**Kick-off memo: indoor carrier robot for wheeled racks**

Hospitals, hotels and light factories ask us for a robot that drives under a loaded rack, lifts it, carries it and sets it down. Staff push these racks by hand today. We plan 1,000 robots a year at a middle price, so cost matters, but not ahead of safety.

**Load and racks**
- Payload 600 kg.
- Rack undersides are 275 to 290 mm above the floor. The robot passes below them and lifts the legs at least 20 mm clear, within 6 s.

**Driving**
- 1.2 m/s on hard indoor floors, with occasional splashes.
- Fully loaded: ramps of 5 degrees, also held with the power off; steps of 10 mm; gaps of 35 mm.
- It passes a 700 mm aisle.
- At most 1,100 mm long, 560 mm wide, 1,500 mm high and 130 kg.

**Energy**
- 6 hours of loaded work.
- One person changes the battery without tools; it weighs at most 10 kg.
- The existing dock has two contacts, 96 and 126 mm above the floor.

**People**
- It works among people and must stop before it touches them.
- Emergency stops are in reach from both sides and from a standing position. A stop removes drive torque without relying on software.
- Staff use a touch screen, and a handlebar 1,000 to 1,250 mm up. Parked and empty, the robot doesn't tip under 200 N on the handlebar, forward or backward.
- It can be moved by hand with a flat battery.

**Making it**
We build welded steel equipment and have a small assembly hall. There is no money for press tools for steel parts, and any other tooling must pay for itself at this volume.

# The design

## What 600 kg asks of a robot that fits under a rack

I take 112 kg for the robot. Distances are ahead of or behind its middle.

- **Lift:** 600 kg and about 24 kg of deck weigh 624 × 9.81 = 6.1 kN.
- **Ramp:** 712 × 9.81 × sin 5° = 609 N. With 2% rolling resistance (140 N) that is 749 N.
- **Height:** the lowered deck must pass under 275 mm, and the raised deck must stand at 310 mm or more. I set 255 and 315 mm, a stroke of 60.
- **Handlebar:** 200 N at 1,117 mm bends the mast's foot joint, at 425 mm, with 200 × 0.692 = 138 N m.

## Choices that shape the layout

| Question | Option | Result |
|---|---|---|
| Keeping the driven wheels on the floor | Six wheels fixed to the frame | A 10 mm step under the front casters lifts the driven wheels by 10 × 320/750 = 4.3 mm. Traction is gone. |
| | **Front casters on the frame; a rocker each side with driven wheel and rear caster** | The wheel follows the floor by 190 × sin 5° = 17 mm each way. Chosen. |
| Lifting | Scissor, 400 mm arms, 120 mm high when closed | Needs 6.1 × 382/120 = 19 kN at the start. |
| | Four upright screws | Four nuts, four bearing sets and a drive to keep them in step. |
| | **One level screw and bell cranks** | Equal arms, so the screw pulls about what the deck weighs. Chosen. |

## Rockers that turn payload into grip

Each rocker pivots 245 mm behind the middle. Its wheel is 190 mm ahead of the pivot and its caster 130 mm behind, so the wheel takes 130/320 = 41% of the rocker's load. With 600 kg centred on the deck, the rockers carry 375/620 of it. The driven tyres then get 0.406 × 0.605 × 5.9 = 1.45 kN from the payload alone.

The payload loads the rockers most when it is right over the pivots: 2.94 kN a side. Driven wheel and caster stand 201 and 140 mm from the centre line, so together they push up about 32 mm outside the web. The hollow axle (20 mm outside, 10 inside, 736 mm³) sees 2,940 × 32/736 = 128 MPa, which suits hardened shafting. The rear caster takes 59%, about 178 kg, and is rated for 250, which leaves room for the robot's own weight.

**Wheel drive.** The ramp needs 749 × 0.076/2 = 28 N m at each 152 mm wheel. A 400 W motor (1.5 N m rated, 3.3 peak) on a 16:1 planetary wheel reducer gives about 23 N m rated and 50 peak. So the ramp is a short-time load. At 1.2 m/s the wheel turns at 151 rpm and the motor at 2,413, within its 2,500. The reducer's own bearings are rated for 8 kN radially. The spring-applied brakes hold 2 × 3.6 × 16/0.076 = 1.5 kN against the ramp's 609 N.

## One screw, four lifting points

The screw pulls a nut block along a short rail. Two links turn the front cross shaft, and two tie bars turn the rear one. Four forked bell cranks with 45 mm arms swing 84 degrees and push the lift frame up through four links. Four 20 mm guide rods take the braking loads.

At its 9 kN rating the 5 mm lead needs 9,000 × 0.005/(2π × 0.9) = 8 N m. Through a 7:1 gearbox that is about 1.2 N m, so the wheel motor serves here too. At 13 mm/s it turns at 1,092 rpm.

Each pull link carries half of 6.1 kN. At mid-stroke it twists the 28 mm shaft with 3,050 × 0.045 = 137 N m, or 32 MPa. Bending is the larger part: with the whole load over this shaft, each link bends it with 3,050 × 0.0965 = 294 N m, or 137 MPa, still well under the yield of S355. But the drive arms are welded on there, so the welds' fatigue life must be worked out. Two angular contact bearings take the screw's thrust, and their housing presses against the frame's wall, so its screws don't carry the lift load.

## Frame, mast and skin

Two 5 mm webs are the frame's main beams, on a 4 mm floor with bent-up kerbs. The mast is a 164 × 86 mm extrusion with a 2.5 mm wall, on four M6 screws. The handlebar's 138 N m puts about 138/(2 × 0.065) = 1.1 kN in each of the two far screws.

| Pieces | Material | Process and what it asks |
|---|---|---|
| Floor, brackets, most ribs | S235 | Laser, some bent, welded; coated after welding |
| Webs, rockers, cranks, links, lift frame, deck | S355 | Laser; pin eyes reamed, those of forks in line after welding |
| Lift bed, axle sleeves | S235, S355 | Seats milled and bored after welding, which removes weld distortion |
| Thrust housing, nut block | 6061-T6, 7075-T6 | Turned; sawn and milled |
| Motor housings, shields, wheel hubs | A380 | Die-cast with draft; seats turned. Three motors a robot make 3,000 sets a year |
| Covers of base, mast foot and head, seats of the mast's stops | PC-ABS | Injection-moulded, 3 mm walls, drafted |
| Lenses, light ring | PC | Injection-moulded |
| Mast column, handlebar clamp | 6063-T6 | Extruded, sawn, drilled |
| Handlebar | S235 tube | Sawn, drilled |
| Bumpers, tyres | EPDM, TPU | Pressed; moulded on the hub |

**Bought:** motor parts, brakes, reducers, ball screw, rail, casters, battery, lidars, cameras, computer, safety controller and display.

## Stopping through a safety controller

Two lidars at opposite corners scan between base and deck. They and the bumper strips feed a two-channel safety controller. One output holds the main contactor. The other is the only supply of the gate drivers and, unless they are released by hand, of the brakes, so when it drops, torque goes and the brakes close.

There are five stop buttons: on both flanks, on both sides of the mast and on its head. The feed of each output runs through one contact of every button, so a pressed stop itself cuts the contactor's coil and the gate drivers' supply. The controller reads both feeds and keeps its outputs off until it is reset.

A key switch and a held rocker on the handlebar free the brakes from a buffer module with its own cell, so they also open with a flat battery.

## Cables that move

The wheel motors' cables hang in free bows between rocker and frame, with ties on the web edges to take their pull. The head's cables run inside the mast from one latched plug. Grommets line the webs' holes for the tail's cables.

## Assembly and service

Weld, machine and coat the frame. Then fit rockers and casters, most of the electrics, the mast's foot, the lift and, from below, the hatch with power board and computer. Covers, battery and mast follow, and the deck goes on last. The shafts drop into open slots in the webs with their cranks already welded on.

For service, that hatch comes down after eight screws. The battery slides out at the rear after two quarter-turn latches.

## Check against the brief

The model that follows lacks four changes named below: driven wheels further back, a larger pack, load sensors in the lift and lidar fields for carrying. Grip, load limits, run time and the gaps in the lidars' fields hold up its release.

| Target | Verdict |
|---|---|
| 600 kg | Met by the lift's drive: 9 kN rated against 6.1; the fatigue life of the drive arms' welds must be worked out. The casters bear it only if it is centred as described below |
| Racks at 275 to 290 mm, 20 clear, 6 s | Met, backing in because of the mast: 20 mm below the lowest, legs 25 mm clear under the highest, 60/13 = 4.6 s |
| 1.2 m/s | Met: 2,413 rpm of the motor's 2,500 |
| 5 degree ramp | Torque met for short ramps only, at 28 N m against 23 rated; how long they may be must be worked out from the motors' heating. Grip to be tested: 749/(1,450 − 749 × 76/320) = 0.59, as the pull itself eases the driven wheels, before the robot's own weight helps; doubtful when wet. The driven wheels must move back to carry more, but the battery's tray leaves them only about 50 mm: with 130/270 × 0.605 × 5,900 = 1,720 N on them, 749/(1,720 − 749 × 76/270) = 0.50 |
| Holding on the ramp, power off | Brakes met; tyre grip to be tested. Wet, a loaded robot could slide: with the driven wheels moved back it still needs 609/(1,720 − 609 × 76/270) = 0.39. Smooth tyres would ride on the water, so theirs have 36 moulded cross cuts, 2 mm deep; they must hold on a wet ramp before release |
| 10 mm step, 35 mm gap | Missed from rest when met square. A step at both front casters needs about 2.5 kN for the payload's share alone, and the drives peak at 2 × 50/0.076 = 1.3. The robot takes both at 0.3 m/s or more and 8 degrees askew, so the casters, 280 mm apart, reach a gap 39 mm apart. To be tested. The rear casters need about as much, so a robot stopped at a step must back off and take it at speed. The buyer must be asked whether it has to start there from rest, which would take much larger casters and more grip |
| Size, aisle | Met: 960 × 500 × 1,350 mm of 1,100 × 560 × 1,500; 100 mm free each side in the aisle |
| 130 kg | Met: 112 kg |
| 6 hours | 25.6 × 30/128 = 6.0 h, with nothing in reserve, if the robot often stands. Missed in steady loaded driving, where rolling alone takes 140 × 1.2 = 168 W; the buyer must say how long it drives. Six hours of that would take a charge or a change of packs on the way, as no 10 kg pack of this kind lasts so long. To be tested on an aged pack. It will fall short as it ages, so a larger pack is to be worked out within the 10 kg |
| Battery change | Met: about 8 kg of 10 with its door, no tools |
| Dock contacts | Met: 96 and 126 mm |
| Stop before contact | Missed between tail and dock, and beside a rack carried at up to 0.3 m/s; elsewhere to be tested. The bumper has only about 3 mm left when it trips, which at 0.05 m/s gives the brakes 0.06 s, to be tested, and acts by touch, so the lidars stay on at every speed, with four gaps. Ahead of the nose they are off while the handlebar's thumb key is held. The key's holder stands there, so with it held the robot drives only tail first, away from him or her, at up to 0.3 m/s. Over the last 250 mm to the dock, at up to 0.05 m/s, the dock's strip is left out of the tail's field. A foot in that strip is still found only by touch; how to see it must be worked out. A carried rack's legs are cut out of all fields, and up to 0.3 m/s these are no wider than the robot, so the rack can hit people beside it: fields for carrying are needed. From 1.2 m/s, 600 mm are left to stop. That asks 712 × 1.2²/(2 × 0.6) − 140 = 714 N, a grip of 714/(1,450 + 714 × 76/320) = 0.44, and more with a tall load and for the way covered before the brakes bite; speed and field must be set anew for wet floors |
| Stops in reach | Met: the mast has a stop on each side, 1,050 mm up, just below the handlebar, and one on its head at 1,350 mm. The flanks' stops alone would miss this: they are only 108 mm up, so one must stoop, and a wide rack can cover them |
| Torque off without software | Met: the stops' own contacts break the feeds of the contactor's coil and of the gate drivers. Through the bought safety controller's rated logic alone it would be missed. The three brakes draw 3 × 8/24 = 1 A through contacts rated for 3 |
| Screen, handlebar height | Met: 10.1 inch; 1,117 mm, within 1,000 to 1,250 |
| 200 N without tipping | To be tested; estimated limits are 360 N forward and 230 N backward |
| Moving with a flat battery | Brakes met while the buffer's cell is charged: 5 Wh for 2 × 8 W last about 19 minutes. The push that the geared wheels need is to be tested |
| Splashes | To be tested: steel walls and tubs shield the electrics from driven wheels and front casters, but don't seal |
| Price, payback of tools | Not costed; both must be worked out for 1,000 robots a year before moulds and dies are ordered. No steel part that we make needs a press tool |

Two more limits remain. On a level floor, a full load must be centred between 200 mm ahead of the middle and the pivots; a ramp narrows this for a tall load. Further forward, the front casters would soon pass their 250 kg; at the other end, about 115 kg on the tail's edge alone would rear the robot. Reverse is held to 0.3 m/s, because even a stop from there, with a tall load, lifts the nose by about 1 mm. That leaves a load over the pivots no margin, and one 200 mm ahead of the middle would slide on a ramp even with the driven wheels moved back: 609/(130/270 × 175/620 × 5,900 − 609 × 76/270) = 0.97. Both limits must be worked out anew for stops and ramps, and sensors in the lift must refuse loads outside the range.

design.py (build123d, millimetres) builds the pieces and their assembly, and ends with product, the parts list, where each made piece names the folder of its shop programs. Its other words: bodies: what moves as one, the first standing still; joins: how the copies of a body hold; joints: a tree, each at 0 in the pose drawn; stops: copies that meet at the end of a range; loops: pins that close a linkage; couples: gears, screws, belts and cables; rolls: how it runs on the floor; cables: drawn only; order: each copy with the way it comes from, and how far; show: about six seconds of the product at work; along: threaded on before the wire is fixed; slings: cloth or cord fast to two bodies; carries: the load of its use; yearly: how many are made in a year; spec: the ratings, loads, sizes and flows of such a product; drives: what moves each axis; tools: tool points with their payload; unit: two parts of one bought reducer or screw. Part 1 of 5:

FILE: design.py
"""Indoor carrier robot for 600 kg: two driven wheels on rockers, four twin casters, a lifting deck and a mast with screen."""

import functools
import math

from build123d import *


# The nose points to -y; +x is the robot's left. Pairs are listed left first.
SIDES = (1, -1)
X, Y, Z = Vector(1, 0, 0), Vector(0, 1, 0), Vector(0, 0, 1)
UPRIGHT = (Align.CENTER, Align.CENTER, Align.MIN)
CLEAR = {3: 3.4, 4: 4.5, 5: 5.5, 6: 6.6, 8: 9}  # clearance holes of metric screws
PITCH = {3: 0.5, 4: 0.7, 5: 0.8, 6: 1, 8: 1.25, 10: 1.5}
SUNK = 2.24  # ISO 10642 head, in diameters

# ---- Skin of the base
LENGTH, WIDTH, HEIGHT, GROUND = 960, 500, 1350, 30
BUMPER_T, BUMPER_TOP, BUMPER_END, BUMPER_BEVEL = 9, 60, 290, 5
BODY_X, BODY_Y, BODY_CUT, BODY_R = WIDTH / 2 - BUMPER_T, LENGTH / 2 - BUMPER_T, 68, 45
HEM_Z, BAND_Z, SHOULDER_Z, TOP_Z, SHOULDER = 32, 89, 156, 175, 18
WALL, FASCIA_T, SEAM, SEAM_Y, DRAFT = 3, 2.5, 0.4, 385, 1
GATE_ROOM = 0.5  # the seams along the fascias and under the nose window clear what is left of their gates
FASCIA_Z = (BAND_Z + GATE_ROOM, SHOULDER_Z - GATE_ROOM)
CELL, CELL_PITCH, CELLS = 9.3, 11.3, (5, 4)
LIGHT_Z, LENS_W, LENS_H, LENS_T, LENS_POST, LENS_POST_H = (BAND_Z + SHOULDER_Z) / 2, 58, 60, 2, 26.5, 8
BADGE = ((127, 20, 20), (110, 22, 6))  # height above the floor, width and height of each lit pane of the badge
NOSE_WINDOW_W, NOSE_WINDOW_D, NOSE_WINDOW_Y = 82, 13, -461.5
STRIP_Z, SWITCH_T, SWITCH_H, BUMPER_WALL, BUMPER_FACE, BUMPER_RIB, HOLLOW_END = 45, 3, 12, 1.5, 2, 3, 307  # the hollow bumper and its switch strip
CARRIER_T, CARRIER_H, CARRIER_SCREW_Y, PEG_X, PEG_D = 1.5, BUMPER_TOP - GROUND - 2 * BUMPER_WALL, 300, 80, 8  # the steel strip that carries bumper and switch
FLOAT = 1.5  # room each way for long mouldings to shrink and grow on steel, in slots and behind the bumpers
STOP_Y, STOP_Z, STOP_DISH, STOP_SINK, STOP_THREAD = 320, 108, 46, 8, 16
ARCH_W, ARCH_Z, ARCH_CUT = 172, 142, 40
SIDE_RIB_Y = (-270, -160, -70, 180, 270)
SIDE_GATE = (12, 2)  # on the side covers' top edge, under a pocket in the side top's rim
DOOR_W, DOOR_Z, DOOR_R, LATCH_X, LATCH_Z, LATCH_D = 254, 63, 15, 92, 127, 36
LATCH_RIM, LATCH_FIELD, PULL_RING, PULL_RING_OFF, PULL_TAB = 45, (56, 51, 14), (13.5, 16.5), -3, (15.5, 13)
DOOR_PLAY = 0.8  # the seam round the door outlasts the battery's play in its welded tray
CONTACT_Z, CONTACT_L, CONTACT_W, CONTACT_T, CONTACT_LEG = (96, 126), 76, 10, 1.5, 16
LIDAR_X, LIDAR_Y, LIDAR_Z, LIDAR_EAR = 166, 395, 140, 25

# ---- Deck, lift housing and bellows
DECK_X, DECK_Y, DECK_CUT, DECK_R, DECK_Z, DECK_T = 240, 465, 66, 45, 255, 5
SKIRT_Z, SKIRT_T, SKIRT_GAP = 213, 2, 230
GRILLE_W, GRILLE_H, GRILLE_SET, SLATS = 29, 37, 8, 4
DECK_HOLES = [(s * 120, y) for s in SIDES for y in (-175, -30, 190, 335)]  # M6, for top modules
DECK_SMALL_HOLES = [(s * x, y) for s in SIDES for x, y in ((155, -400), (122, -400), (92, -385), (200, -200), (200, 90))]  # M4
HOUSING_X, HOUSING_Y, HOUSING_MID, HOUSING_CUT, HOUSING_T, HOUSING_Z = 155, 345, 15, 45, 1.5, 219
HOUSING_RIM, FOLDS, FOLD_DEPTH = 18, 5, 10
TOP_SEAM = 277  # the top covers part this far before and behind the housing's middle

# ---- Mast and head
MAST_W, MAST_D, MAST_R, MAST_Y, MAST_T = 164, 86, 40, -380, 2.5
MAST_SEAM_Z, MAST_TOP, RING_H, CAP_H = 425, 1316, 14, 4
SCREW_PAD = (12, 5)  # width and thickness of the wall where the head's screws go in
PORTS, PORT_DEPTH = [(sx * 63, sy * 22) for sx in SIDES for sy in SIDES], 24  # screw ports of the extrusion
DOWELS, DOWEL_D, DOWEL_SET, FOOT_LIP = PORTS[::3], 8, (5, 7), 1.2  # two sleeves, so deep in foot plate and column; the covers' rim round that plate
FOOT_ROWS = ((425, 0, 42), (400, 0.6, 42), (375, 3.5, 42), (350, 8, 42), (325, 15.5, 41), (296, 28, 40), (268, 33, 40), (238, 36, 42), (206, 41, 47))  # height, flare, half of the flat
PLINTH_Z, PLINTH_FRONT, PLINTH_SCREW_X, PLINTH_SCREW_Z = 208, 67, 66, 191
BROW_Z, BROW_FRONT, ALCOVE_Z, ALCOVE_W, ALCOVE_DEPTH, PROJECTOR_Z = 296, 71, 273, (110, 88), 8, 288
ALCOVE_CROWN, PROJECTOR_HOLE = 4, (9, 10)
EYE_Z, EYE_W, EYE_H, PANE_Z, PANE_W, PANE_H, PANE_T, PANE_FRONT = 363, 106, 36, 355, 88, 15, 1.5, 41
FOOT_TIE_X, FOOT_TIE_Z, FOOT_SCREW_Z = 70, 392, (275, 392)
LENS_Z, LENS_D, BARREL_HOLE = 805, 20, 18.5
BAR_Z, BAR_D, BAR_T, BAR_SPAN, GRIP_D, GRIP_END = 1117, 22, 2, 484, 33, 4
GRIP_L, COLLAR_X, COLLAR_L = (123, 135), 88, 27
CLAMP_L, CLAMP_H, CLAMP_NOSE, CLAMP_SLIT, CLAMP_SCREW_X, PINCH_Y = 60, 32, 25, 3, 18, -18
SCREEN_W, SCREEN_H, SCREEN_R, SCREEN_T, SCREEN_TILT, SCREEN_Y, SCREEN_Z = 255, 152, 16, 15, 12, -459, 1243
NECK_W, NECK_H, NECK_DROP, GLASS_T, PANEL = 116, 118, 15, 1.5, (228, 138, 6)
BEZEL, GLASS_ROOM, GLASS_RIBS = 1.2, 1.1, ((-90, -30, 30, 90), (-40, 0, 40))  # a ledge and ribs back the glass
GASKET_T, DISPLAY_HOLES, DISPLAY_THREAD = 0.4, (200, 100), 4  # the display is screwed on from behind
NECK_SCREWS = [(sx * 30, z) for sx in SIDES for z in (1185, 1255)]
POD_Z, POD_D, POD_X, POD_SCREW, BUTTON_X = 1235, 43, 122, 11, 132
TOP_STOP_X, TOP_CAMERA_X, DOME_D, DOME_H = 45, -30, 66, 4
MAST_STOP_Z, STOP_SEAT, STOP_SEAT_SCREW, STOP_WELL = 1050, (30, 62, 14), 23, 24  # the stops on the mast's sides; their nuts pass the wells in the column
ANTENNA, ANTENNA_AT = (40, 9, 1), (27, 28)  # two lie under the plastic cap, above all metal

# ---- Frame
FLOOR_T, WEB_T, WEB_X, WEB_END, WEB_LOW, KERB_Z, KERB_SCREW_Z = 4, 5, 128, 458, 168, 52, 45
FLOOR_Z, WEB_OUT, SHELF_Z = GROUND + FLOOR_T, WEB_X + WEB_T, HOUSING_Z - HOUSING_T
WEB_TOP, SHELF_W, SHELF_RIB_H = SHELF_Z - WEB_T, 48, 25
WEB_TABS, TAB_L = (-200, 240), 30
WEB_WINDOWS = ((-300, -190, 46, 92), (-160, -48, 46, 92), (-118, -44, 158, 194), (142, 212, 50, 140), (116, 160, 162, 194))
END_KERB, END_SCREW_X, SIDE_KERBS, SIDE_SCREW_Y = 148, (-110, 0, 110), ((-375, -40), (150, 375)), (-170, -60, 170)
BULKHEAD_Y, FOOT_W, FOOT_D, FOOT_T, FOOT_PLATE_T = -345, 112, 47, 4, 8
FOOT_BOLTS, CABLE_WINDOW = [(s * 38, z) for z in (58, 143) for s in SIDES], (100, 50, 56)  # the lower pair goes in from the front, the upper from behind
BRACKET_T, TOP_SCREW_X, TOP_SCREW_Y, HOUSING_SCREW_X = 3, 190, 12, 143
SENSOR_EAR, SENSOR_TILT, SENSOR_Y, NOSE_BAR, PROJECTOR_L = 43, 15, -386, (-435, 140), 59
SENSOR_Z = (364, PROJECTOR_Z + (SENSOR_Y - MAST_Y + BROW_FRONT - WALL / 2) * math.tan(math.radians(SENSOR_TILT)))  # the projector's beam passes through the middle of its hole
HATCH, HATCH_Y, HATCH_PLAY, TONGUE, TONGUE_X, CLEAT, CLEAT_HOLES = (242, 124), -245, 0.5, (40, 28), 50, (64, 16), 20
REAR_RUN_X, REAR_RUN_Y, REAR_RUN_Z, REAR_RUN_D = 45, 288, 50, 22  # the tail's cables pass the pivot rib here, and the webs under the rockers
RIB_Y, TRAY_Z, TRAY_T, TRAY_H, TRAY_LIP, TRAY_Y, TRAY_MOUTH = 444.8, 62, 2, 32, 12, (154, 452), 30
BATTERY_W, BATTERY_H, BATTERY_Y, DOOR_POSTS = 170, 100, (181, 434), [(s * 56, z) for s in SIDES for z in (106, 146)]
SOCKET_SCREW_X, BATTERY_NOSE, BATTERY_FUNNEL, HANDLE_Y = 32, 12, (25, 3), 320
CASTER_BEAM_H, SPLASH_Y, SPLASH_T, WELD_NUT_HOLE, USB_SLOT = 40, -33, 2, 10.5, (14, 8)  # a DIN 929 M8 nut has a collar of 10.5; a USB-C plug is 12 x 6.5

# ---- Running gear: the front casters stand under the frame; on each side a rocker shares the rest of the load between drive wheel and rear caster.
# With 600 kg the wheels take a 10 step or a 35 gap at 0.3 m/s or more. The robot meets both 8 degrees askew, so that one wheel at a time is in a gap:
# stopped there, a caster pulls out with 1.05 kN at most, of the drives' 1.3 kN. Stopped at a step, the robot backs off and takes it at speed.
# The chassis stands on the front casters and the rockers' pivots, so a load is centred between these, not on the tail.
AXLE_Y, WHEEL_D, WHEEL_W, WHEEL_X, TYRE_T = 55, 152, 50, 201, 7
AXLE_Z = WHEEL_D / 2
CASTER_X, CASTER_Y, CASTER_D, CASTER_W, CASTER_GAP = 140, 375, 63, 58, 6
CASTER_H, CASTER_TRAIL, CASTER_PLATE, CASTER_HOLES, CASTER_WELL, PAD_T = 84, 20, (92, 76, 6), (74, 56), 128, 8
TUB_D, TUB_T, TUB_R = 126, 1, 3  # round each front caster
PIVOT_Y, PIVOT_D, ROCKER_X, ROCKER_T, ROCKER_SWING, ROCKER_TOP = 245, 20, 145, 10, 5, 58
AXLE_BORE, AXLE_SEAT, SLEEVE_L, PIVOT_RIB_T = 10, 28, 41, 6
BOSS_D, BOSS_L, BUSH_D, BUSH_L, BUSH_FLANGE, END_PLAY = 34, 55, 23, 10, 1.5, 0.5
BUFFER_ARM, BUFFER_RISE, BUFFER_D = 120, 18, 20
HUB_FACE, HUB_WEB, HUB_PILOT, HUB_PCD, HUB_CAP_PCD = 10, 16, 32, 50, 116
HUB_RIBS, HUB_RIB = 12, (7, 1.5, 38)  # width, height and length of the bars that key the tyre
TREAD = (36, 2.5)  # number and width of the cuts across the tyre
SKID_X, SKID_Y, FLOOR_SENSOR_Y = 99, 436, -438

# ---- Motor, the same on both wheels and the lift; its z runs back from the mounting face
FLANGE, FLANGE_T, FLANGE_HOLES, PILOT_D, PILOT_H = 90, 7, 74, 40, 4
STATOR_D, STATOR_BORE, STACK, HOUSING_L, SHIELD_T = 76, 46, (16, 42), 54, 5
LUG_R, LUG_ANGLE, LUG_D = 44.5, 33, 9
BEARING, FRONT_BEARING, REAR_BEARING = (15, 32, 9), 1, 49  # 6002
ROTOR_SEAT, SHAFT_END, SHAFT_FLAT, SHAFT_Z = 22, 12, 5, (-30, 78)
BRAKE_D, BRAKE_L, BRAKE_PCD, CAP_D, CAP_RIM, MOTOR_L, LEAD_R, LEAD_D = 58, 20, 50, 78, 41.8, 92, 32.5, 6.5
SHIELD_BACK = HOUSING_L + SHIELD_T
REDUCER_FLANGE_T, SPIGOT_D, SPIGOT_SHORT, SUN_END = 8, 60, 1, 36  # the spigot is shorter than the thinnest plate, so the screws always clamp the rocker

# ---- Lift
STROKE, CRANK_R, CRANK_T, SHAFT_Y, SHAFT_AXIS_Z, CROSS_D = 60, 45, 6, (-170, 215), 190, 28
CRANK_REACH = math.sqrt(CRANK_R**2 - (STROKE / 2) ** 2)
LINK_L, LINK_T, LINK_W, LINK_X, PULL_X, PIN_D, EYE_D, FORK_GAP = 70, 12, 24, 108.5, 41.5, 12, 14, 13
FORK = FORK_GAP / 2 + CRANK_T
PIN_GRIP, WELD_PLAY = 2 * FORK + 0.6, 0.4
LIFT_PIN_Y, LIFT_PIN_Z = [y + CRANK_REACH for y in SHAFT_Y], SHAFT_AXIS_Z - STROKE / 2
TIE_PIN_Y, TIE_PIN_Z = [y - STROKE / 2 for y in SHAFT_Y], SHAFT_AXIS_Z - CRANK_REACH
DECK_PIN_Z = LIFT_PIN_Z + LINK_L
SCREW_Z, SCREW_D, LEAD, JOURNAL_D = 152, 20, 5, 15
NUT_Y = TIE_PIN_Y[0] + math.sqrt(LINK_L**2 - (TIE_PIN_Z - SCREW_Z) ** 2)
BLOCK_W, BLOCK_L, BLOCK_H, BLOCK_STEP, NUT_D, NUT_HOLES = 70, 44, 56, 5, 36, 33.2
BED_Z, BED_Y, RAIL_H, RAIL_L, RAIL_Y, RAIL_HOLES, RUNNER_HOLES = 108, (-178, -21), 16, 130, -100, (23, 80), (45, 20)
SEAT_DEPTH, SEAT_R, RAIL_SEAT_W = 1, 10, 56  # the seats of rail and thrust housing are milled square to each other after welding
RAIL_Z, THRUST_Y = BED_Z - SEAT_DEPTH, BED_Y[1] - SEAT_DEPTH
GUSSET_X, THRUST_L, THRUST_BEARING, THRUST_SCREWS, GEARBOX_L, GEARBOX_HOLES = 65, 48, (15, 47, 15), (82, 40), 55, (44, 76)
THRUST_FLANGE_R, THRUST_BODY_R, TRUNNION_GRIP, STOP_PAD, STOP_PAD_X = 54, 50, 16, (14, 40, 21), 24
THRUST_LIP, THRUST_HOLE, THRUST_TOP, SCREW_SLOT = 5, 7.5, 196, 26  # the wide holes let the screw be set in line with the rail
RUNNER_L, RUNNER_STEEL, LIMIT_X, LIMIT_EARS = 54.8, 38, -37.5, (12, 21)
LIMIT_Y = [NUT_Y - RUNNER_STEEL / 2, NUT_Y + RUNNER_STEEL / 2 + STROKE]  # each switch looks sideways at the runner, and sees its steel body only at one end of the stroke
SHAFT_PLATE, SHAFT_PLATE_HOLES, SPRING_PIN = (76, 50, 10), (56, 32), 6
SHAFT_PLATE_PINS = [(s * SHAFT_PLATE_HOLES[0] / 2, 0) for s in SIDES]
GUIDE_X, GUIDE_SPAN, GUIDE_D, GUIDE_L, BUSHING_D, BUSHING_HOLES = 106, 570, 20, 125, 32, 30.4
GUIDE_Y = [HOUSING_MID - GUIDE_SPAN / 2, HOUSING_MID + GUIDE_SPAN / 2]
FRAME_T, FRAME_X, DECK_SCREW_X, BEAM_H, REST_RING_H = 6, 130, 60, 30, 18
FRAME_END, FRAME_CUT, DRIVER_HOLE = 24, 25, 9.5
FRAME_Z = DECK_Z - DECK_T - FRAME_T
DECK_SCREWS = [(s * DECK_SCREW_X, y) for s in SIDES for y in (GUIDE_Y[0], HOUSING_MID, GUIDE_Y[1])]

LUG_THREAD, NUT_THREAD, THRUST_THREAD, CLAMP_THREAD = 13, 12, 12, 16  # depths of blind threads

# ---- Electrics
PCB_T, STANDOFF_L, BOARD_EDGE = 1.6, 12, 4
BOARD_Z = GROUND + STANDOFF_L
DRIVE_BOARD, DRIVE_BOARD_AT = (88, 126), ((184, -102), (-184, -102), (-184, -232))
BRIDGE_Y, THERMAL_PAD = 38, (60, 20, 7.2)  # the pad, squeezed from 8, fills the gap between the floor and the transistors under the board
POWER_BOARD, POWER_BOARD_AT = (120, 118), (56, -245)
DRIVE_PLUGS = {"motor": (0, 55), "supply": (0, -53), "control": (30, -11), "encoder": (30, -28), "brake": (-30, -1), "low limit": (10, -40), "high limit": (21, -40)}
POWER_PLUGS = {
    **{name: (u, -53) for name, u in (("front right lamp", -40), ("badge", -30), ("mast", 0), ("front left lamp", 36))},
    **{name: (u, 53) for name, u in (("battery data", -16), ("right control", 0), ("left control", 18), ("rear right lamp", 31), ("rear left lamp", 39))},
    **{name: (54, v) for name, v in (("coil", -24), ("precharge", -8), ("buffer", 8), ("key", 24))},
    **{name: (-54, v) for name, v in (("computer", -37), ("safety", -13), ("lift control", 20))},
}
BATTERY_PLUG_X, LAMP_PLUG = -32, (0, -CELL_PITCH)
TIE_LOOP, TIE_RISE, MAST_TIE = 24, 14, (32, 470)
TIES_ALONG = [(x, y) for y in (10, 80) for x in (-30, 0, 30)] + [(s * x, y) for x, y in ((REAR_RUN_X, 210), (216, 345)) for s in SIDES] + [(-40, 375)]
TIES_ACROSS = [(s * x, REAR_RUN_Y) for s in SIDES for x in (110, 174)] + [(-20, -398)]
COMPUTER, COMPUTER_AT, COMPUTER_HOLES = (104, 96, 42), (-66, -245), (80, 110)
CONTACTOR_AT, CONTACTOR_HOLES, SPEAKER_AT, SPEAKER_HOLES = (190, -290), 56, ((200, 185), (-200, 185)), 64
FUSE_BLOCK, FUSE_BLOCK_AT, FUSE_BLOCK_HOLES, FUSE_PITCH = (52, 84, 32), (192, -216), 64, 16
WEB_UNIT, WEB_UNIT_AT, WEB_UNIT_HOLES, SAFETY_H = (110, 50, 24), (-232, 130), 124, 45  # shunt regulator on the left web, safety controller on the right
BUFFER_MODULE, BUFFER_MODULE_AT, BUFFER_MODULE_HOLES = (88, 50, 24), (-100, 130), 100
MAST_SOCKET, MAST_SOCKET_Z, MAST_SOCKET_HOLES, MAST_PLUG = (56, 26, 20), 218, 68, (50, 30, 15)


# ================================================================ Shapes that several pieces share


def facing(origin, z_dir, x_dir=None):
    """A place whose own z points along z_dir; its own y points up where it can."""
    z_dir = Vector(z_dir).normalized()
    return Location(Plane(origin, x_dir or (X if abs(z_dir.Z) > 0.999 else Z.cross(z_dir)), z_dir))


def grid(across, along):
    return [(sx * across / 2, sy * along / 2) for sx in SIDES for sy in SIDES]


def ring_of(diameter, count, start=0):
    turns = [math.radians(start + 360 * k / count) for k in range(count)]
    return [(diameter / 2 * math.cos(t), diameter / 2 * math.sin(t)) for t in turns]


def board_holes(size):
    return grid(size[0] - 2 * BOARD_EDGE, size[1] - 2 * BOARD_EDGE)


def outline(points, radius=0):
    """A polygon with all its corners rounded."""
    with BuildSketch() as sketch:
        with BuildLine():
            Polyline(*points, close=True)
        make_face()
        if radius:
            fillet(sketch.vertices(), radius)
    return sketch.sketch


def octagon(half_x, half_y, cut, radius=0, inset=0):
    """A rectangle with its corners cut at 45 degrees, moved in by inset."""
    with BuildSketch() as sketch:
        Rectangle(2 * (half_x - inset), 2 * (half_y - inset))
        chamfer(sketch.vertices(), cut - inset * (2 - math.sqrt(2)))
        if radius:
            fillet(sketch.vertices(), radius - inset)
    return sketch.sketch


def turned(profile):
    """A solid of revolution about z from (radius, z) corners."""
    with BuildPart() as solid:
        with BuildSketch(Plane.XZ):
            add(outline(profile))
        revolve(axis=Axis.Z)
    return solid.part


def prism(sketch, z0, z1, taper=0, plane=Plane.XY):
    with BuildPart() as solid:
        with BuildSketch(plane.offset(z0)):
            add(sketch)
        extrude(amount=z1 - z0, taper=taper)
    return solid.part


def oblong(width, height, radius=0, at=(0, 0)):
    with BuildSketch() as sketch:
        with Locations(at):
            if 2 * radius >= height:
                SlotOverall(width, height)
            elif radius:
                RectangleRounded(width, height, radius)
            else:
                Rectangle(width, height)
    return sketch.sketch


def brick(x0, x1, y0, y1, z0, z1):
    return Solid.make_box(abs(x1 - x0), abs(y1 - y0), abs(z1 - z0), Plane((min(x0, x1), min(y0, y1), min(z0, z1))))


def folded(points, thickness, radius):
    """The section of a sheet that is bent along a line through the middle of its thickness."""
    with BuildSketch() as sketch:
        with BuildLine():
            FilletPolyline(*points, radius=radius + thickness / 2)
        trace(line_width=thickness)
    return sketch.sketch.clean()


def flange(a, b, z, height, thickness):
    """A leg bent off the edge a to b of a level sheet whose middle lies at z; it stands to the right of that way."""
    a, b = Vector(*a, z), Vector(*b, z)
    along = (b - a).normalized()
    reach = 1.5 * thickness
    section = folded([(-1, 0), (reach, 0), (reach, height)], thickness, thickness)
    return prism(section, 0, (b - a).length, plane=Plane(b, along.cross(Z), -along))


def tapered_lever(ends, hub, eye):
    """Arms from a hub at the origin to eyes at the given places."""
    with BuildSketch() as sketch:
        Circle(hub)
        for end in ends:
            turn, lean = math.atan2(end[1], end[0]), math.acos((hub - eye) / math.hypot(*end))
            ways = [(math.cos(turn + s * lean), math.sin(turn + s * lean)) for s in SIDES]
            root = [(hub * u, hub * v) for u, v in ways]
            tip = [(end[0] + eye * u, end[1] + eye * v) for u, v in ways]
            add(outline([root[1], tip[1], tip[0], root[0]]))
            with Locations(end):
                Circle(eye)
    return sketch.sketch


def flatted(diameter, flat):
    """The section of a shaft with one flat, or of its bore."""
    with BuildSketch() as sketch:
        Circle(diameter / 2)
        with Locations((0, flat + diameter / 2)):
            Rectangle(diameter, diameter, mode=Mode.SUBTRACT)
    return sketch.sketch


def drill(places, diameter, depth, sink=0, point=False):
    """Holes in the piece that is being built, each going in along the -z of its place."""
    r = diameter / 2
    mouth = [(sink / 2, 0), (r, r - sink / 2)] if sink else [(r, 0)]
    tool = turned([(0, 0), *mouth, (r, -depth), (0, -depth - 0.6 * r * point)])
    add([place * tool for place in places], mode=Mode.SUBTRACT)


def slots(places, width, depth):
    """Slots in the piece that is being built, each along the x of its place and going in along its -z."""
    add([place * prism(oblong(width + 2 * FLOAT, width, width), 0, -depth) for place in places], mode=Mode.SUBTRACT)


def tap(places, size, depth):
    """Blind tapped holes, drilled three pitches deeper than the thread."""
    drill(places, size, depth)
    drill(places, size - PITCH[size], depth + 3 * PITCH[size], point=True)


def lead_in(piece, *rims):
    """Chamfers round edges about z, each given as (radius, z)."""
    circles = piece.edges().filter_by(GeomType.CIRCLE)
    chamfer([edge for edge in circles for radius, z in rims if abs(edge.radius - radius) + abs(edge.arc_center.Z - z) < 0.001], 0.4)


def on_top(points, z):
    return [Pos(x, y, z) for x, y in points]


def below(points, z):
    return [facing((x, y, z), -Z) for x, y in points]


# ================================================================ The skin


def body_plan(inset=0):
    return octagon(BODY_X, BODY_Y, BODY_CUT, BODY_R, inset)


@functools.cache
def base_skin(inset=0):
    """The base with its sloped shoulder."""
    with BuildPart() as skin:
        add(prism(body_plan(inset), GROUND, TOP_Z - inset))
        chamfer(skin.edges().group_by(Axis.Z)[-1], SHOULDER - inset * (2 - math.sqrt(2)))
    return skin.part


def base_band(outer, inner, z0, z1):
    """A wall all round the base between two insets."""
    with BuildPart() as band:
        add(prism(body_plan(outer), z0, z1))
        add(prism(body_plan(inner), z0, z1), mode=Mode.SUBTRACT)
    return band.part


def corner(sx, sy, inset=0):
    """The middle of a corner light, z pointing outward."""
    way = Vector(sx, sy, 0).normalized()
    return facing(Vector(sx * (BODY_X - BODY_CUT / 2), sy * (BODY_Y - BODY_CUT / 2), LIGHT_Z) - way * inset, way)


def cells(play=0):
    with BuildSketch() as sketch:
        with GridLocations(CELL_PITCH, CELL_PITCH, *CELLS):
            Rectangle(CELL - play, CELL - play)
    return sketch.sketch


def housing_plan(inset=0):
    return Pos(0, HOUSING_MID) * octagon(HOUSING_X, HOUSING_Y, HOUSING_CUT, inset=inset)


def mast_plan(inset=0):
    return oblong(MAST_W - 2 * inset, MAST_D - 2 * inset, MAST_R - inset)


def foot_section(z, flare, flat, inset):
    """Half of the mast's section, drawn forward by flare."""
    side, front, turn = MAST_W / 2 - inset, -MAST_D / 2 - flare + inset, MAST_R - MAST_D / 2
    with BuildSketch(Plane.XY.offset(z)) as sketch:
        with BuildLine():
            Polyline((side, turn), (side, 10), (-side, 10), (-side, turn))
            for s in SIDES:
                Bezier((s * side, turn), (s * side, front), (s * flat, front), weights=[1, math.sqrt(0.5), 1])
            Line((flat, front), (-flat, front))
        make_face()
    return sketch.sketch


def plinth(inset, way, depth):
    """The block under the mast's foot, drafted away from the seam between its two covers."""
    face = oblong(MAST_W + 2 - 2 * inset, 2 * (PLINTH_Z - TOP_Z + 1 - inset), 4 - inset, at=(0, TOP_Z))
    return prism(face, 0, depth - inset, DRAFT, Plane(facing((0, 0, 0), way * Y)))


@functools.cache
def foot_skin(inset=0):
    """The front half of the mast's foot: it sweeps forward to a brow, with an eye above and an alcove below."""
    front = Plane.XZ
    with BuildPart() as skin:
        z, flare, flat = FOOT_ROWS[-1]
        loft([foot_section(*row, inset) for row in (*FOOT_ROWS[:-1], (z - inset, flare, flat))])
        face = [(-PLINTH_FRONT + 0.4, PLINTH_Z - 10), (-BROW_FRONT, BROW_Z), (-BROW_FRONT - 1, BROW_Z + 20), (-120, BROW_Z + 20), (-120, PLINTH_Z - 10)]
        add(prism(outline([(y + inset, z) for y, z in face]), -MAST_W, MAST_W, plane=Plane.YZ), mode=Mode.SUBTRACT)
        add(plinth(inset, -1, PLINTH_FRONT))
        low, high = PLINTH_Z + 2 - inset, ALCOVE_Z + inset
        with BuildSketch() as arch:
            with BuildLine():
                jambs = Polyline((ALCOVE_W[1] / 2 + inset, high), (ALCOVE_W[0] / 2 + inset, low), (-ALCOVE_W[0] / 2 - inset, low), (-ALCOVE_W[1] / 2 - inset, high))
                ThreePointArc(jambs @ 0, (0, high + ALCOVE_CROWN), jambs @ 1)
            make_face()
            fillet(arch.vertices().group_by(Axis.Y)[-1], 12 + inset)
            fillet(arch.vertices().group_by(Axis.Y)[0], 3 + inset)
        skin.pending_faces.clear(), skin.pending_face_planes.clear()
        add(prism(arch.sketch, BROW_FRONT + 1, PLINTH_FRONT - ALCOVE_DEPTH - inset, 5, front), mode=Mode.SUBTRACT)
        add(prism(oblong(ALCOVE_W[0] - 10 + 2 * inset, 9 + 2 * inset, 2 + inset, at=(0, PLINTH_Z + 8.2)), PLINTH_FRONT - 6, PLINTH_FRONT - ALCOVE_DEPTH - 5 - inset, 3, front), mode=Mode.SUBTRACT)
        mouth = front.offset(PANE_FRONT + 14) * oblong(EYE_W + 7 + 2 * inset, EYE_H + 10 + 2 * inset, EYE_H, at=(0, EYE_Z + 4))
        floor = front.offset(PANE_FRONT - inset) * oblong(PANE_W + 2 + inset, PANE_H + 2 + inset, EYE_H, at=(0, PANE_Z))
        loft([mouth, floor], mode=Mode.SUBTRACT)
    return skin.part


@functools.cache
def heel_skin(inset=0):
    """The rear half of the mast's foot."""
    with BuildPart() as skin:
        add(prism(mast_plan(inset), PLINTH_Z - 6, MAST_SEAM_Z))
        add(plinth(inset, 1, MAST_D / 2 + 1))
    return skin.part


SCREEN_AT = facing((0, SCREEN_Y, SCREEN_Z), (0, -math.cos(math.radians(SCREEN_TILT)), math.sin(math.radians(SCREEN_TILT))))


@functools.cache
def screen_skin(inset=0):
    """The screen's housing with its neck, which sits on the mast; the glass lies at z = 0."""
    with BuildPart() as skin:
        add(prism(oblong(SCREEN_W - 2 * inset, SCREEN_H - 2 * inset, SCREEN_R - inset), 0, inset - SCREEN_T, 2))
        chamfer(skin.edges().group_by(Axis.Z)[0], 4 - 0.6 * inset)
        add(prism(oblong(NECK_W - 2 * inset, NECK_H - 2 * inset, 8 - inset, at=(0, 2 - NECK_DROP)), -5, -75, 2))
        add(SCREEN_AT.inverse() * Pos(0, MAST_Y) * prism(mast_plan(-inset), BAR_Z, HEIGHT), mode=Mode.SUBTRACT)
    return skin.part


# ================================================================ Covers of the base: moulded PC-ABS

END_SCREWS = {sy: [facing((x, sy * BODY_Y, KERB_SCREW_Z), sy * Y) for x in END_SCREW_X] for sy in SIDES}
SIDE_SCREWS = {sx: [facing((sx * BODY_X, y, KERB_SCREW_Z), sx * X) for y in SIDE_SCREW_Y] for sx in SIDES}
TOP_SCREWS = [Pos(sx * TOP_SCREW_X, HOUSING_MID + sy * TOP_SEAM + k * TOP_SCREW_Y, TOP_Z) for sx in SIDES for sy in SIDES for k in SIDES]
LIDARS = [Pos(s * LIDAR_X, s * LIDAR_Y, LIDAR_Z) * Rot(0, 0, 90 - 90 * s) for s in SIDES]
CARRIER_SCREWS = [facing((sx * (BODY_X + CARRIER_T), sy * CARRIER_SCREW_Y, KERB_SCREW_Z), sx * X) for sy in (-1, 1) for sx in SIDES]  # they hold the side covers too
SWITCH_LEAD_X, SWITCH_LEAD_HOLE = 55, 9  # the bumper's lead passes the cover here, with its plug on


def behind_bumper(sy, *xs):
    return [facing((-sy * x, sy * BODY_Y, STRIP_Z), sy * Y) for x in xs]


def ledged(inset, z0, z1):
    """The base's outline between two heights; its rims slope a little, as draft for the mould."""
    slope = math.degrees(math.atan2(FASCIA_T, 0.2))
    with BuildPart() as solid:
        add(prism(body_plan(inset), z0 + 0.2, z1 - 0.2))
        add([prism(body_plan(inset), z1 - 0.2, z1, slope), prism(body_plan(inset), z0 + 0.2, z0, slope)])
    return solid.part


def end_cover(sy):
    """The grey wall round one end; above the apron it steps in to carry the black fascia."""
    with BuildPart() as cover:
        add(ledged(0, HEM_Z, BAND_Z))
        add(prism(body_plan(FASCIA_T), BAND_Z, SHOULDER_Z))
        add([ledged(WALL, GROUND, BAND_Z - WALL), prism(body_plan(FASCIA_T + WALL), GROUND, SHOULDER_Z)], mode=Mode.SUBTRACT)
        add(brick(-WIDTH, WIDTH, sy * SEAM_Y, sy * LENGTH, 0, TOP_Z), mode=Mode.INTERSECT)
        add(prism(body_plan(-1) - octagon(BODY_X - FLOAT, BODY_Y, BODY_CUT, BODY_R), GROUND, BUMPER_TOP - 1), mode=Mode.SUBTRACT)  # room to grow in the carrier
        for sx in SIDES:  # openings behind the corner lights
            notch = oblong(56, 2 * LENS_H + 8, 2, at=(-sy * sx * (BODY_X - BODY_CUT / 2 - 5), LIGHT_Z + LENS_H / 2 + 2))
            add(prism(notch, BODY_Y - 2, SEAM_Y + 14, 0.6, Plane(facing((0, 0, 0), sy * Y))), mode=Mode.SUBTRACT)
        drill(END_SCREWS[sy], CLEAR[4], WALL, 4 * SUNK)
        drill(behind_bumper(sy, SWITCH_LEAD_X), SWITCH_LEAD_HOLE, WALL)
        add([place * turned([(0, 0), (PEG_D / 2 - 0.2, 0), (PEG_D / 2 - 0.4, CARRIER_T - 0.1), (0, CARRIER_T - 0.1)]) for place in behind_bumper(sy, PEG_X, -PEG_X)])
    return cover.part


def door_outline(play=0):
    return oblong(DOOR_W + 2 * play, 2 * (TOP_Z - DOOR_Z + play), DOOR_R + play, at=(0, TOP_Z))


def make_nose_cover():
    with BuildPart() as cover:
        add(end_cover(-1))
        add(prism(oblong(32, 42, 2, at=(0, 122)), SEAM_Y, BODY_Y, plane=Plane.XZ), mode=Mode.SUBTRACT)  # behind the badge
    return cover.part


def make_tail_cover():
    with BuildPart() as cover:
        add(end_cover(1))
        add(prism(door_outline(DOOR_PLAY), -SEAM_Y, -LENGTH, plane=Plane.XZ), mode=Mode.SUBTRACT)
    return cover.part


def make_nose_fascia():
    with BuildPart() as fascia:
        add(base_band(0, FASCIA_T, *FASCIA_Z))
        add(brick(-WIDTH, WIDTH, -SEAM_Y, -LENGTH, 0, TOP_Z), mode=Mode.INTERSECT)
        add([corner(sx, -1) * prism(cells(-0.15), 0, -WALL, 1.5) for sx in SIDES], mode=Mode.SUBTRACT)
        with BuildSketch(Plane.XZ.offset(BODY_Y)):
            add([oblong(w, h, 1, at=(0, z)) for z, w, h in BADGE])
        extrude(amount=-FASCIA_T, mode=Mode.SUBTRACT)
    return fascia.part


def make_corner_fascia():
    """Beside the door; turned over, it fits the other corner."""
    with BuildPart() as fascia:
        add(corner(1, 1).inverse() * base_band(0, FASCIA_T, *FASCIA_Z))
        add(corner(1, 1).inverse() * brick(DOOR_W / 2 + DOOR_PLAY, WIDTH, SEAM_Y, LENGTH, 0, TOP_Z), mode=Mode.INTERSECT)
        add(prism(cells(), 1, -WALL), mode=Mode.SUBTRACT)
    return fascia.part


LENS_POSTS = [(0, s * LENS_POST) for s in SIDES]


def make_light_lens():
    """Twenty panes on one plate, with two posts for the lamp board."""
    with BuildPart() as lens:
        add(prism(oblong(LENS_W, LENS_H + 1, 2), 0, -LENS_T))
        add(prism(cells(0.4), 0, FASCIA_T))
        with BuildSketch(Plane.XY.offset(-LENS_T)):
            with Locations(*LENS_POSTS):
                Circle(3.3)
        extrude(amount=-LENS_POST_H, taper=DRAFT)
        with BuildSketch(Plane.XY.offset(-LENS_T - LENS_POST_H)):
            with Locations(*LENS_POSTS):
                Circle(1.2)
        extrude(amount=LENS_POST_H + 0.8, taper=0.6, mode=Mode.SUBTRACT)
    return lens.part


def make_badge_lens():
    with BuildPart() as lens:
        add(prism(oblong(28, 38, 2, at=(0, 122 - LIGHT_Z)), 0, -LENS_T))
        with BuildSketch():
            add([oblong(w - 0.4, h - 0.4, 1, at=(0, z - LIGHT_Z)) for z, w, h in BADGE])
        extrude(amount=FASCIA_T)
    return lens.part


def stop_place(sx):
    return facing((sx * (BODY_X - STOP_SINK), -sx * STOP_Y, STOP_Z), sx * X)


KEY_AT = Pos(0, -2 * STOP_Y) * stop_place(-1)  # the key switch of the brake release


def side_cover(sx, *switches):
    """A flank with its wheel arch and a dish for each switch."""
    inside, dish = sx * (BODY_X - WALL), STOP_DISH / 2
    with BuildPart() as cover:
        add(brick(inside, sx * BODY_X, SEAM - SEAM_Y, SEAM_Y - SEAM, HEM_Z, SHOULDER_Z))
        arch = Pos(AXLE_Y, 0) * octagon(ARCH_W / 2, ARCH_Z, ARCH_CUT, 12)
        add(prism(arch, -WIDTH, WIDTH, plane=Plane.YZ), mode=Mode.SUBTRACT)
        for y in SIDE_RIB_Y:
            add(facing((inside, y, 105), -sx * X) * prism(oblong(1.8, 84), 0, 5, DRAFT))
        add([place * turned([(0, -WALL), (dish - 2, -WALL), (dish + 2.2, STOP_SINK - WALL), (0, STOP_SINK - WALL)]) for place in switches])
        add([place * turned([(0, 0), (dish - 4, 0), (dish, STOP_SINK), (0, STOP_SINK)]) for place in switches], mode=Mode.SUBTRACT)
        drill(switches, STOP_THREAD + 0.3, WALL)
        drill(SIDE_SCREWS[sx], CLEAR[4], WALL, 4 * SUNK)
        slots(CARRIER_SCREWS, CLEAR[4], CARRIER_T + WALL)
    return cover.part


def make_left_cover():
    return side_cover(1, stop_place(1))


def make_right_cover():
    return side_cover(-1, stop_place(-1), KEY_AT)


def top_cover(x0, x1, y0, y1, lip):
    """A share of the sloped top, with a lip that backs the wall below it."""
    with BuildPart() as cover:
        add(base_skin())
        add(base_skin(WALL), mode=Mode.SUBTRACT)
        add(brick(-WIDTH, WIDTH, -LENGTH, LENGTH, 0, SHOULDER_Z), mode=Mode.SUBTRACT)
        add(lip)
        add(brick(x0, x1, y0, y1, 0, HEIGHT), mode=Mode.INTERSECT)
        add(prism(housing_plan(5), SHOULDER_Z, HOUSING_Z), mode=Mode.SUBTRACT)
        drill(TOP_SCREWS, CLEAR[4], WALL, 4 * SUNK)
    return cover.part


def side_lips(*middles, length):
    lip = prism(oblong(2, length), SHOULDER_Z + 1.6, SHOULDER_Z - 4, DRAFT)
    root = brick(-1, 1, -length / 2, length / 2, SHOULDER_Z + 1.6, SHOULDER_Z + 2.6)
    return [Pos(sx * (BODY_X - WALL - 1.3), y) * part for sx in SIDES for y in middles for part in (lip, root)]


def lidar_seat(place):
    """The raised ring round a lidar's neck and the hole in it."""
    x, y, _ = place.position
    add(Pos(x, y, TOP_Z) * turned([(0, 0), (33, 0), (32.5, 1), (0, 1)]))
    drill([Pos(x, y, TOP_Z + 1)], 51, WALL + 1)


def nose_opening(play=0):
    return prism(oblong(NOSE_WINDOW_W - play, NOSE_WINDOW_D - play, NOSE_WINDOW_D, at=(0, NOSE_WINDOW_Y)), TOP_Z, SHOULDER_Z - 2, DRAFT)


def make_front_top():
    with BuildPart() as cover:
        add(top_cover(-WIDTH, WIDTH, -LENGTH, HOUSING_MID - TOP_SEAM - SEAM / 2, side_lips(-325, length=100)))
        add(prism(oblong(MAST_W - 6, 2 * PLINTH_FRONT - 4, 3, at=(0, MAST_Y)), TOP_Z - WALL, TOP_Z), mode=Mode.SUBTRACT)
        add(nose_opening(), mode=Mode.SUBTRACT)
        lidar_seat(LIDARS[1])
    return cover.part


def make_rear_top():
    with BuildPart() as cover:
        add(top_cover(-WIDTH, WIDTH, HOUSING_MID + TOP_SEAM + SEAM / 2, LENGTH, side_lips(340, length=70)))
        door = oblong(DOOR_W + 2 * DOOR_PLAY, 60, at=(0, BODY_Y - SHOULDER - 1 + 30))
        add(prism(door, SHOULDER_Z, TOP_Z + 1, -0.6), mode=Mode.SUBTRACT)
        lidar_seat(LIDARS[0])
    return cover.part


def make_side_top():
    width, depth = SIDE_GATE
    with BuildPart() as cover:
        add(top_cover(0, WIDTH, HOUSING_MID - TOP_SEAM + SEAM / 2, HOUSING_MID + TOP_SEAM - SEAM / 2, side_lips(HOUSING_MID - 190, HOUSING_MID + 190, length=140)))
        add(prism(oblong(2 * (depth + SEAM), width + 4, at=(BODY_X - WALL, HOUSING_MID)), SHOULDER_Z, SHOULDER_Z + GATE_ROOM), mode=Mode.SUBTRACT)
    return cover.part


def make_nose_window():
    with BuildPart() as window:
        add(nose_opening(0.3))
        add(Pos(0, GATE_ROOM) * nose_opening(), mode=Mode.INTERSECT)
        add(base_skin(), mode=Mode.INTERSECT)
        add(base_skin(WALL), mode=Mode.SUBTRACT)
    return window.part


def make_bumper_carrier():
    """Bumper and switch are bonded to this strip and come off with it; its slots sit on two pegs, and it has a screw at each end."""
    with BuildPart() as carrier:
        add(base_band(-CARRIER_T, 0, STRIP_Z - CARRIER_H / 2, STRIP_Z + CARRIER_H / 2))
        add(brick(-WIDTH, WIDTH, -LENGTH, -BUMPER_END - 1, 0, TOP_Z), mode=Mode.INTERSECT)
        drill(CARRIER_SCREWS[:2], CLEAR[4], CARRIER_T)
        slots([place * Pos(0, 0, CARRIER_T) for place in behind_bumper(-1, PEG_X, -PEG_X)], PEG_D, CARRIER_T)
        drill([place * Pos(0, 0, CARRIER_T) for place in behind_bumper(-1, SWITCH_LEAD_X)], SWITCH_LEAD_HOLE, CARRIER_T)
    return carrier.part

def bumper_hollows():
    """Room for the carrier, the chamber in front of it and, at each end, room for a screw's head."""
    low, high, face = STRIP_Z - CARRIER_H / 2, STRIP_Z + CARRIER_H / 2, BUMPER_FACE - BUMPER_T
    with BuildPart() as chamber:
        add(prism(body_plan(face), low, high))
        rims = chamber.edges().group_by(Axis.Z)
        chamfer(rims[0] + rims[-1], BUMPER_BEVEL - BUMPER_WALL)
        add(base_band(-BUMPER_T, -CARRIER_T - SWITCH_T - 0.2, STRIP_Z - BUMPER_RIB / 2, STRIP_Z + BUMPER_RIB / 2), mode=Mode.SUBTRACT)
        add(brick(-WIDTH, WIDTH, -LENGTH, -HOLLOW_END, 0, TOP_Z), mode=Mode.INTERSECT)
    notch = oblong(40, 9, 4.5, at=(15.5 - CARRIER_SCREW_Y, KERB_SCREW_Z))
    return [prism(body_plan(-CARRIER_T), low, high), chamber.part, prism(notch, -WIDTH / 2 - 1, WIDTH / 2 + 1, plane=Plane.YZ)]


def make_bumper():
    """A thin, bevelled shell of rubber: its bevels fold under a light push, and only a rib behind its face bears on the switch strip."""
    with BuildPart() as bumper:
        add(prism(body_plan(-BUMPER_T), GROUND, BUMPER_TOP))
        rims = bumper.edges().group_by(Axis.Z)
        chamfer(rims[0] + rims[-1], BUMPER_BEVEL)
        add(prism(body_plan(), 0, TOP_Z), mode=Mode.SUBTRACT)
        reach = [(-WIDTH, -LENGTH), (WIDTH, -LENGTH), (WIDTH / 2 + 1, -BUMPER_END - 8), (BODY_X + 2, -BUMPER_END), (-BODY_X - 2, -BUMPER_END), (-WIDTH / 2 - 1, -BUMPER_END - 8)]
        add(prism(outline(reach), 0, TOP_Z), mode=Mode.INTERSECT)
        add(bumper_hollows(), mode=Mode.SUBTRACT)
    return bumper.part


LATCHES = [facing((s * LATCH_X, BODY_Y, LATCH_Z), Y, s * X) for s in SIDES]
CONTACTS = [facing((0, BODY_Y, z), Y) for z in CONTACT_Z]
DOOR_SCREWS = [facing((x, BATTERY_Y[1] + WALL, z), Y) for x, z in DOOR_POSTS]
POST_L = BODY_Y - FASCIA_T - BATTERY_Y[1] - WALL


def post_bore():
    return turned([(0, 0), (4.2, 0), (4.7, POST_L), (0, POST_L)])


def make_door():
    """The battery's end cover: it continues apron, band and shoulder, and stands on four posts."""
    step, top = FASCIA_T + WALL, SHOULDER + 0.5
    section = [(0, DOOR_Z), (0, BAND_Z), (FASCIA_T, BAND_Z), (FASCIA_T, SHOULDER_Z), (0, SHOULDER_Z), (0, TOP_Z - SHOULDER), (SHOULDER, TOP_Z), (top, TOP_Z),
               (top, TOP_Z - 3.7), (step, TOP_Z - 3.7 - top + step), (step, BAND_Z - WALL), (WALL, BAND_Z - WALL), (WALL, DOOR_Z)]
    with BuildPart() as door:
        add(prism(outline([(BODY_Y - inset, z) for inset, z in section]), -DOOR_W, DOOR_W, plane=Plane.YZ))
        add(prism(door_outline(), -SEAM_Y, -LENGTH, plane=Plane.XZ), mode=Mode.INTERSECT)
        add([place * turned([(0, -WALL), (6.2, -WALL), (6.7, POST_L - 1), (0, POST_L - 1)]) for place in DOOR_SCREWS])
        add([place * post_bore() for place in DOOR_SCREWS], mode=Mode.SUBTRACT)
        drill(DOOR_SCREWS, CLEAR[4], WALL)
        drill(LATCHES, LATCH_D + 0.4, step)
        for place in CONTACTS:  # slots for the legs of the charging strips
            add([place * prism(oblong(4, CONTACT_W + 0.4, at=(s * (CONTACT_L / 2 - 1.7), 0)), 0, -step) for s in SIDES], mode=Mode.SUBTRACT)
    return door.part


def make_door_fascia():
    with BuildPart() as fascia:
        add(brick(-DOOR_W / 2, DOOR_W / 2, BODY_Y - FASCIA_T, BODY_Y, *FASCIA_Z))
        with BuildSketch(*[Plane(place) for place in LATCHES]):  # a shallow field round each latch
            add(oblong(*LATCH_FIELD))
            Circle(LATCH_RIM / 2, mode=Mode.SUBTRACT)
        extrude(amount=-0.3, mode=Mode.SUBTRACT)
        drill(LATCHES, LATCH_D + 0.4, FASCIA_T)
        add([place * prism(oblong(CONTACT_L + 12, CONTACT_W + 1, CONTACT_W), 0, -FASCIA_T) for place in CONTACTS], mode=Mode.SUBTRACT)
    return fascia.part


def make_charging_strip():
    """Nickel-plated copper; its legs pass through the door and take the wires."""
    x, face = (CONTACT_L - CONTACT_T) / 2, CONTACT_T / 2 - FASCIA_T
    with BuildPart() as strip:
        add(prism(folded([(-x, -CONTACT_LEG), (-x, face), (x, face), (x, -CONTACT_LEG)], CONTACT_T, CONTACT_T), -CONTACT_W / 2, CONTACT_W / 2, plane=Plane.XZ))
        drill([facing((CONTACT_L, 0, 4 - CONTACT_LEG), X)], 3.2, 2 * CONTACT_L)
    return strip.part


CAM_REACH, CAM_T, CAM_Z = 18, 3, 27


def make_latch_cam():
    with BuildPart() as cam:
        with BuildSketch():
            SlotCenterPoint((CAM_REACH / 2, 0), (CAM_REACH, 0), 16)
            Rectangle(6.2, 6.2, mode=Mode.SUBTRACT)
        extrude(amount=CAM_T)
    return cam.part


# ================================================================ Deck and lift housing


def make_deck_plate():
    with BuildPart() as plate:
        with BuildSketch():
            add(octagon(DECK_X, DECK_Y, DECK_CUT, DECK_R))
            add(oblong(MAST_W + 6, 2 * MAST_D + 6, MAST_R + 3, at=(0, MAST_Y - MAST_D / 2 - 50)), mode=Mode.SUBTRACT)
            add(oblong(MAST_W + 6, 2 * MAST_D + 6, MAST_R + 3, at=(0, MAST_Y - MAST_D / 2)), mode=Mode.SUBTRACT)
        extrude(amount=DECK_T)
        drill(on_top(DECK_HOLES, DECK_T), 6, DECK_T)
        drill(on_top(DECK_SMALL_HOLES, DECK_T), 4, DECK_T)
        drill(on_top(DECK_SCREWS, DECK_T), CLEAR[5], DECK_T, 5 * SUNK)
    return plate.part


def make_deck_skirt():
    """Half of the deck's edge, rolled at the corners; turned over, it is the other half."""
    half = (DECK_Z - DECK_T - SKIRT_Z) / 2
    with BuildPart() as skirt:
        with BuildSketch(Plane.XY.offset(-half)):
            add(octagon(DECK_X, DECK_Y, DECK_CUT, DECK_R))
            add(octagon(DECK_X, DECK_Y, DECK_CUT, DECK_R, SKIRT_T), mode=Mode.SUBTRACT)
            add(oblong(WIDTH, 2 * LENGTH, at=(WIDTH / 2, 0)), mode=Mode.INTERSECT)
            add(oblong(SKIRT_GAP, 20, at=(0, -DECK_Y)), mode=Mode.SUBTRACT)
        extrude(amount=2 * half)
    return skirt.part


def make_grille():
    """Louvres that close the deck's edge beside the mast; the flange is taped under the deck."""
    with BuildPart() as grille:
        add(prism(oblong(GRILLE_W, GRILLE_H), 0, -WALL))
        add(prism(outline([(GRILLE_H / 2, -1), (GRILLE_H / 2 - 2.6, -1), (GRILLE_H / 2 - 2.3, -16), (GRILLE_H / 2 - 0.15, -16), (GRILLE_H / 2, -WALL)]), -GRILLE_W / 2 + 0.5, GRILLE_W / 2 - 0.5, plane=Plane.YZ))
        with BuildSketch():
            with Locations((0, -0.5)), GridLocations(0, 8.5, 1, SLATS):
                RectangleRounded(GRILLE_W - 4, 5, 1)
        extrude(amount=-WALL, mode=Mode.SUBTRACT)
    return grille.part


HOUSING_SCREWS = [(s * HOUSING_SCREW_X, y) for s in SIDES for y in GUIDE_Y]


def make_lift_housing():
    """A rim with eight walls bent down from it."""
    rim = housing_plan(2 * HOUSING_T)
    corners = sorted((Vector(v) for v in rim.vertices()), key=lambda v: math.atan2(v.Y - HOUSING_MID, v.X))
    with BuildPart() as housing:
        add(prism(rim, SHELF_Z, HOUSING_Z))
        for a, b in zip(corners, corners[1:] + corners[:1]):
            gap = (b - a).normalized() * 0.3
            add(flange(tuple(a + gap)[:2], tuple(b - gap)[:2], HOUSING_Z - HOUSING_T / 2, TOP_Z + 0.5 - HOUSING_Z + HOUSING_T / 2, HOUSING_T))
        add(prism(Pos(0, HOUSING_MID) * octagon(HOUSING_X - HOUSING_RIM, HOUSING_Y - HOUSING_RIM, 28, 4), SHELF_Z, HOUSING_Z), mode=Mode.SUBTRACT)
        drill(on_top(HOUSING_SCREWS, HOUSING_Z), CLEAR[4], HOUSING_T)
    return housing.part


def make_bellows():
    step = (DECK_Z - DECK_T - HOUSING_Z) / (2 * FOLDS)
    with BuildPart() as bellows:
        for wall, mode in ((2, Mode.ADD), (5, Mode.SUBTRACT)):
            loft([Pos(0, 0, HOUSING_Z + k * step) * housing_plan(wall + k % 2 * FOLD_DEPTH) for k in range(2 * FOLDS + 1)], ruled=True, mode=mode)
    return bellows.part


# ================================================================ Mast and head: about the mast's axis, heights from the floor

PLINTH_SCREWS = [facing((s * PLINTH_SCREW_X, -PLINTH_FRONT, PLINTH_SCREW_Z), -Y) for s in SIDES]
HEEL_SCREWS = [facing((0, MAST_D / 2, z), Y) for z in FOOT_SCREW_Z]
FOOT_TIES = [facing((s * FOOT_TIE_X, WALL, FOOT_TIE_Z), Y) for s in SIDES]
TIE_PILOT = 27


def foot_rebate():
    """Room for the foot plate, which reaches under the column's wall."""
    return prism(mast_plan(FOOT_LIP), MAST_SEAM_Z - FOOT_PLATE_T - 0.5, MAST_SEAM_Z)


def make_foot_cover():
    with BuildPart() as cover:
        add(foot_skin())
        add([foot_skin(WALL), foot_rebate()], mode=Mode.SUBTRACT)
        with BuildPart():  # posts for the screws from the heel cover
            add([place * turned([(0, -WALL), (3.2, -WALL), (3.65, -45), (0, -45)]) for place in FOOT_TIES])
            add(foot_skin(WALL / 2), mode=Mode.INTERSECT)
        add(brick(-MAST_W, MAST_W, -MAST_W, 0, TOP_Z + 0.3, MAST_SEAM_Z - 0.3), mode=Mode.INTERSECT)
        add([place * turned([(0, 0), (1.45, 0), (1.18, -WALL - TIE_PILOT), (0, -WALL - TIE_PILOT)]) for place in FOOT_TIES], mode=Mode.SUBTRACT)
        add(prism(oblong(PANE_W - 5, PANE_H - 4, PANE_H, at=(0, PANE_Z)), PANE_FRONT + 1, PANE_FRONT - WALL - 1, plane=Plane.XZ), mode=Mode.SUBTRACT)
        add(prism(oblong(*PROJECTOR_HOLE, 3.5, at=(0, PROJECTOR_Z)), BROW_FRONT + 1, BROW_FRONT - 2 * WALL, plane=Plane.XZ), mode=Mode.SUBTRACT)
        drill(PLINTH_SCREWS, CLEAR[4], WALL, 4 * SUNK)
    return cover.part


def tie_well():
    return turned([(0, 0), (3.8, 0), (4.4, 40), (0, 40)])


def make_heel_cover():
    """The back of the mast's foot."""
    gap = MAST_Y + MAST_D / 2 - BULKHEAD_Y
    with BuildPart() as cover:
        add(heel_skin())
        add([heel_skin(WALL), foot_rebate()], mode=Mode.SUBTRACT)
        add([place * turned([(0, -1), (5.2, -1), (5, -gap), (0, -gap)]) for place in HEEL_SCREWS])
        with BuildPart():
            add([place * turned([(0, -WALL), (5.6, -WALL), (6.3, 40), (0, 40)]) for place in FOOT_TIES])
            add(heel_skin(WALL / 2), mode=Mode.INTERSECT)
        add(brick(-MAST_W, MAST_W, 0, MAST_W, TOP_Z + 0.3, MAST_SEAM_Z - 0.3), mode=Mode.INTERSECT)
        add([place * tie_well() for place in FOOT_TIES], mode=Mode.SUBTRACT)
        drill(FOOT_TIES, 3.9, WALL)
        drill(HEEL_SCREWS, CLEAR[4], gap, 4 * SUNK)
    return cover.part


def make_foot_pane():
    with BuildPart() as pane:
        add(prism(oblong(PANE_W, PANE_H, PANE_H), 0, PANE_T))
    return pane.part


def column_section():
    with BuildSketch() as section:
        add(mast_plan())
        add(mast_plan(MAST_T), mode=Mode.SUBTRACT)
        width, thickness = SCREW_PAD
        add([oblong(width, thickness - 1, at=(x, (thickness + 1 - MAST_D) / 2)) for x in sorted({x for x, _ in NECK_SCREWS})])
        add([oblong(thickness - 1, width, at=(s * (MAST_W - thickness - 1) / 2, 0)) for s in SIDES])
        for x, y in PORTS:
            outward = math.degrees(math.atan2(y - math.copysign(MAST_D / 2 - MAST_R, y), x - math.copysign(MAST_W / 2 - MAST_R, x)))
            with Locations(Pos(x, y) * Rot(0, 0, outward)):
                Circle(5.5)
                Rectangle(10.5, 3, align=(Align.MIN, Align.CENTER))
                Circle(2.5, mode=Mode.SUBTRACT)
    return section.sketch


NECK_SEATS = [facing((x, -MAST_D / 2 - WALL, z), -Y) for x, z in NECK_SCREWS]
POD_SEATS = [facing((s * (MAST_W / 2 + WALL), 0, POD_Z + k * POD_SCREW), s * X) for s in SIDES for k in SIDES]
MAST_STOP_SCREWS = [facing((s * (MAST_W / 2 + WALL), 0, MAST_STOP_Z + k * STOP_SEAT_SCREW), s * X) for s in SIDES for k in SIDES]
CLAMP_SEATS = [facing((s * CLAMP_SCREW_X, MAST_D / 2, BAR_Z), Y) for s in SIDES]
NECK_LEAD_Z, NECK_LEAD_D = 1220, 16
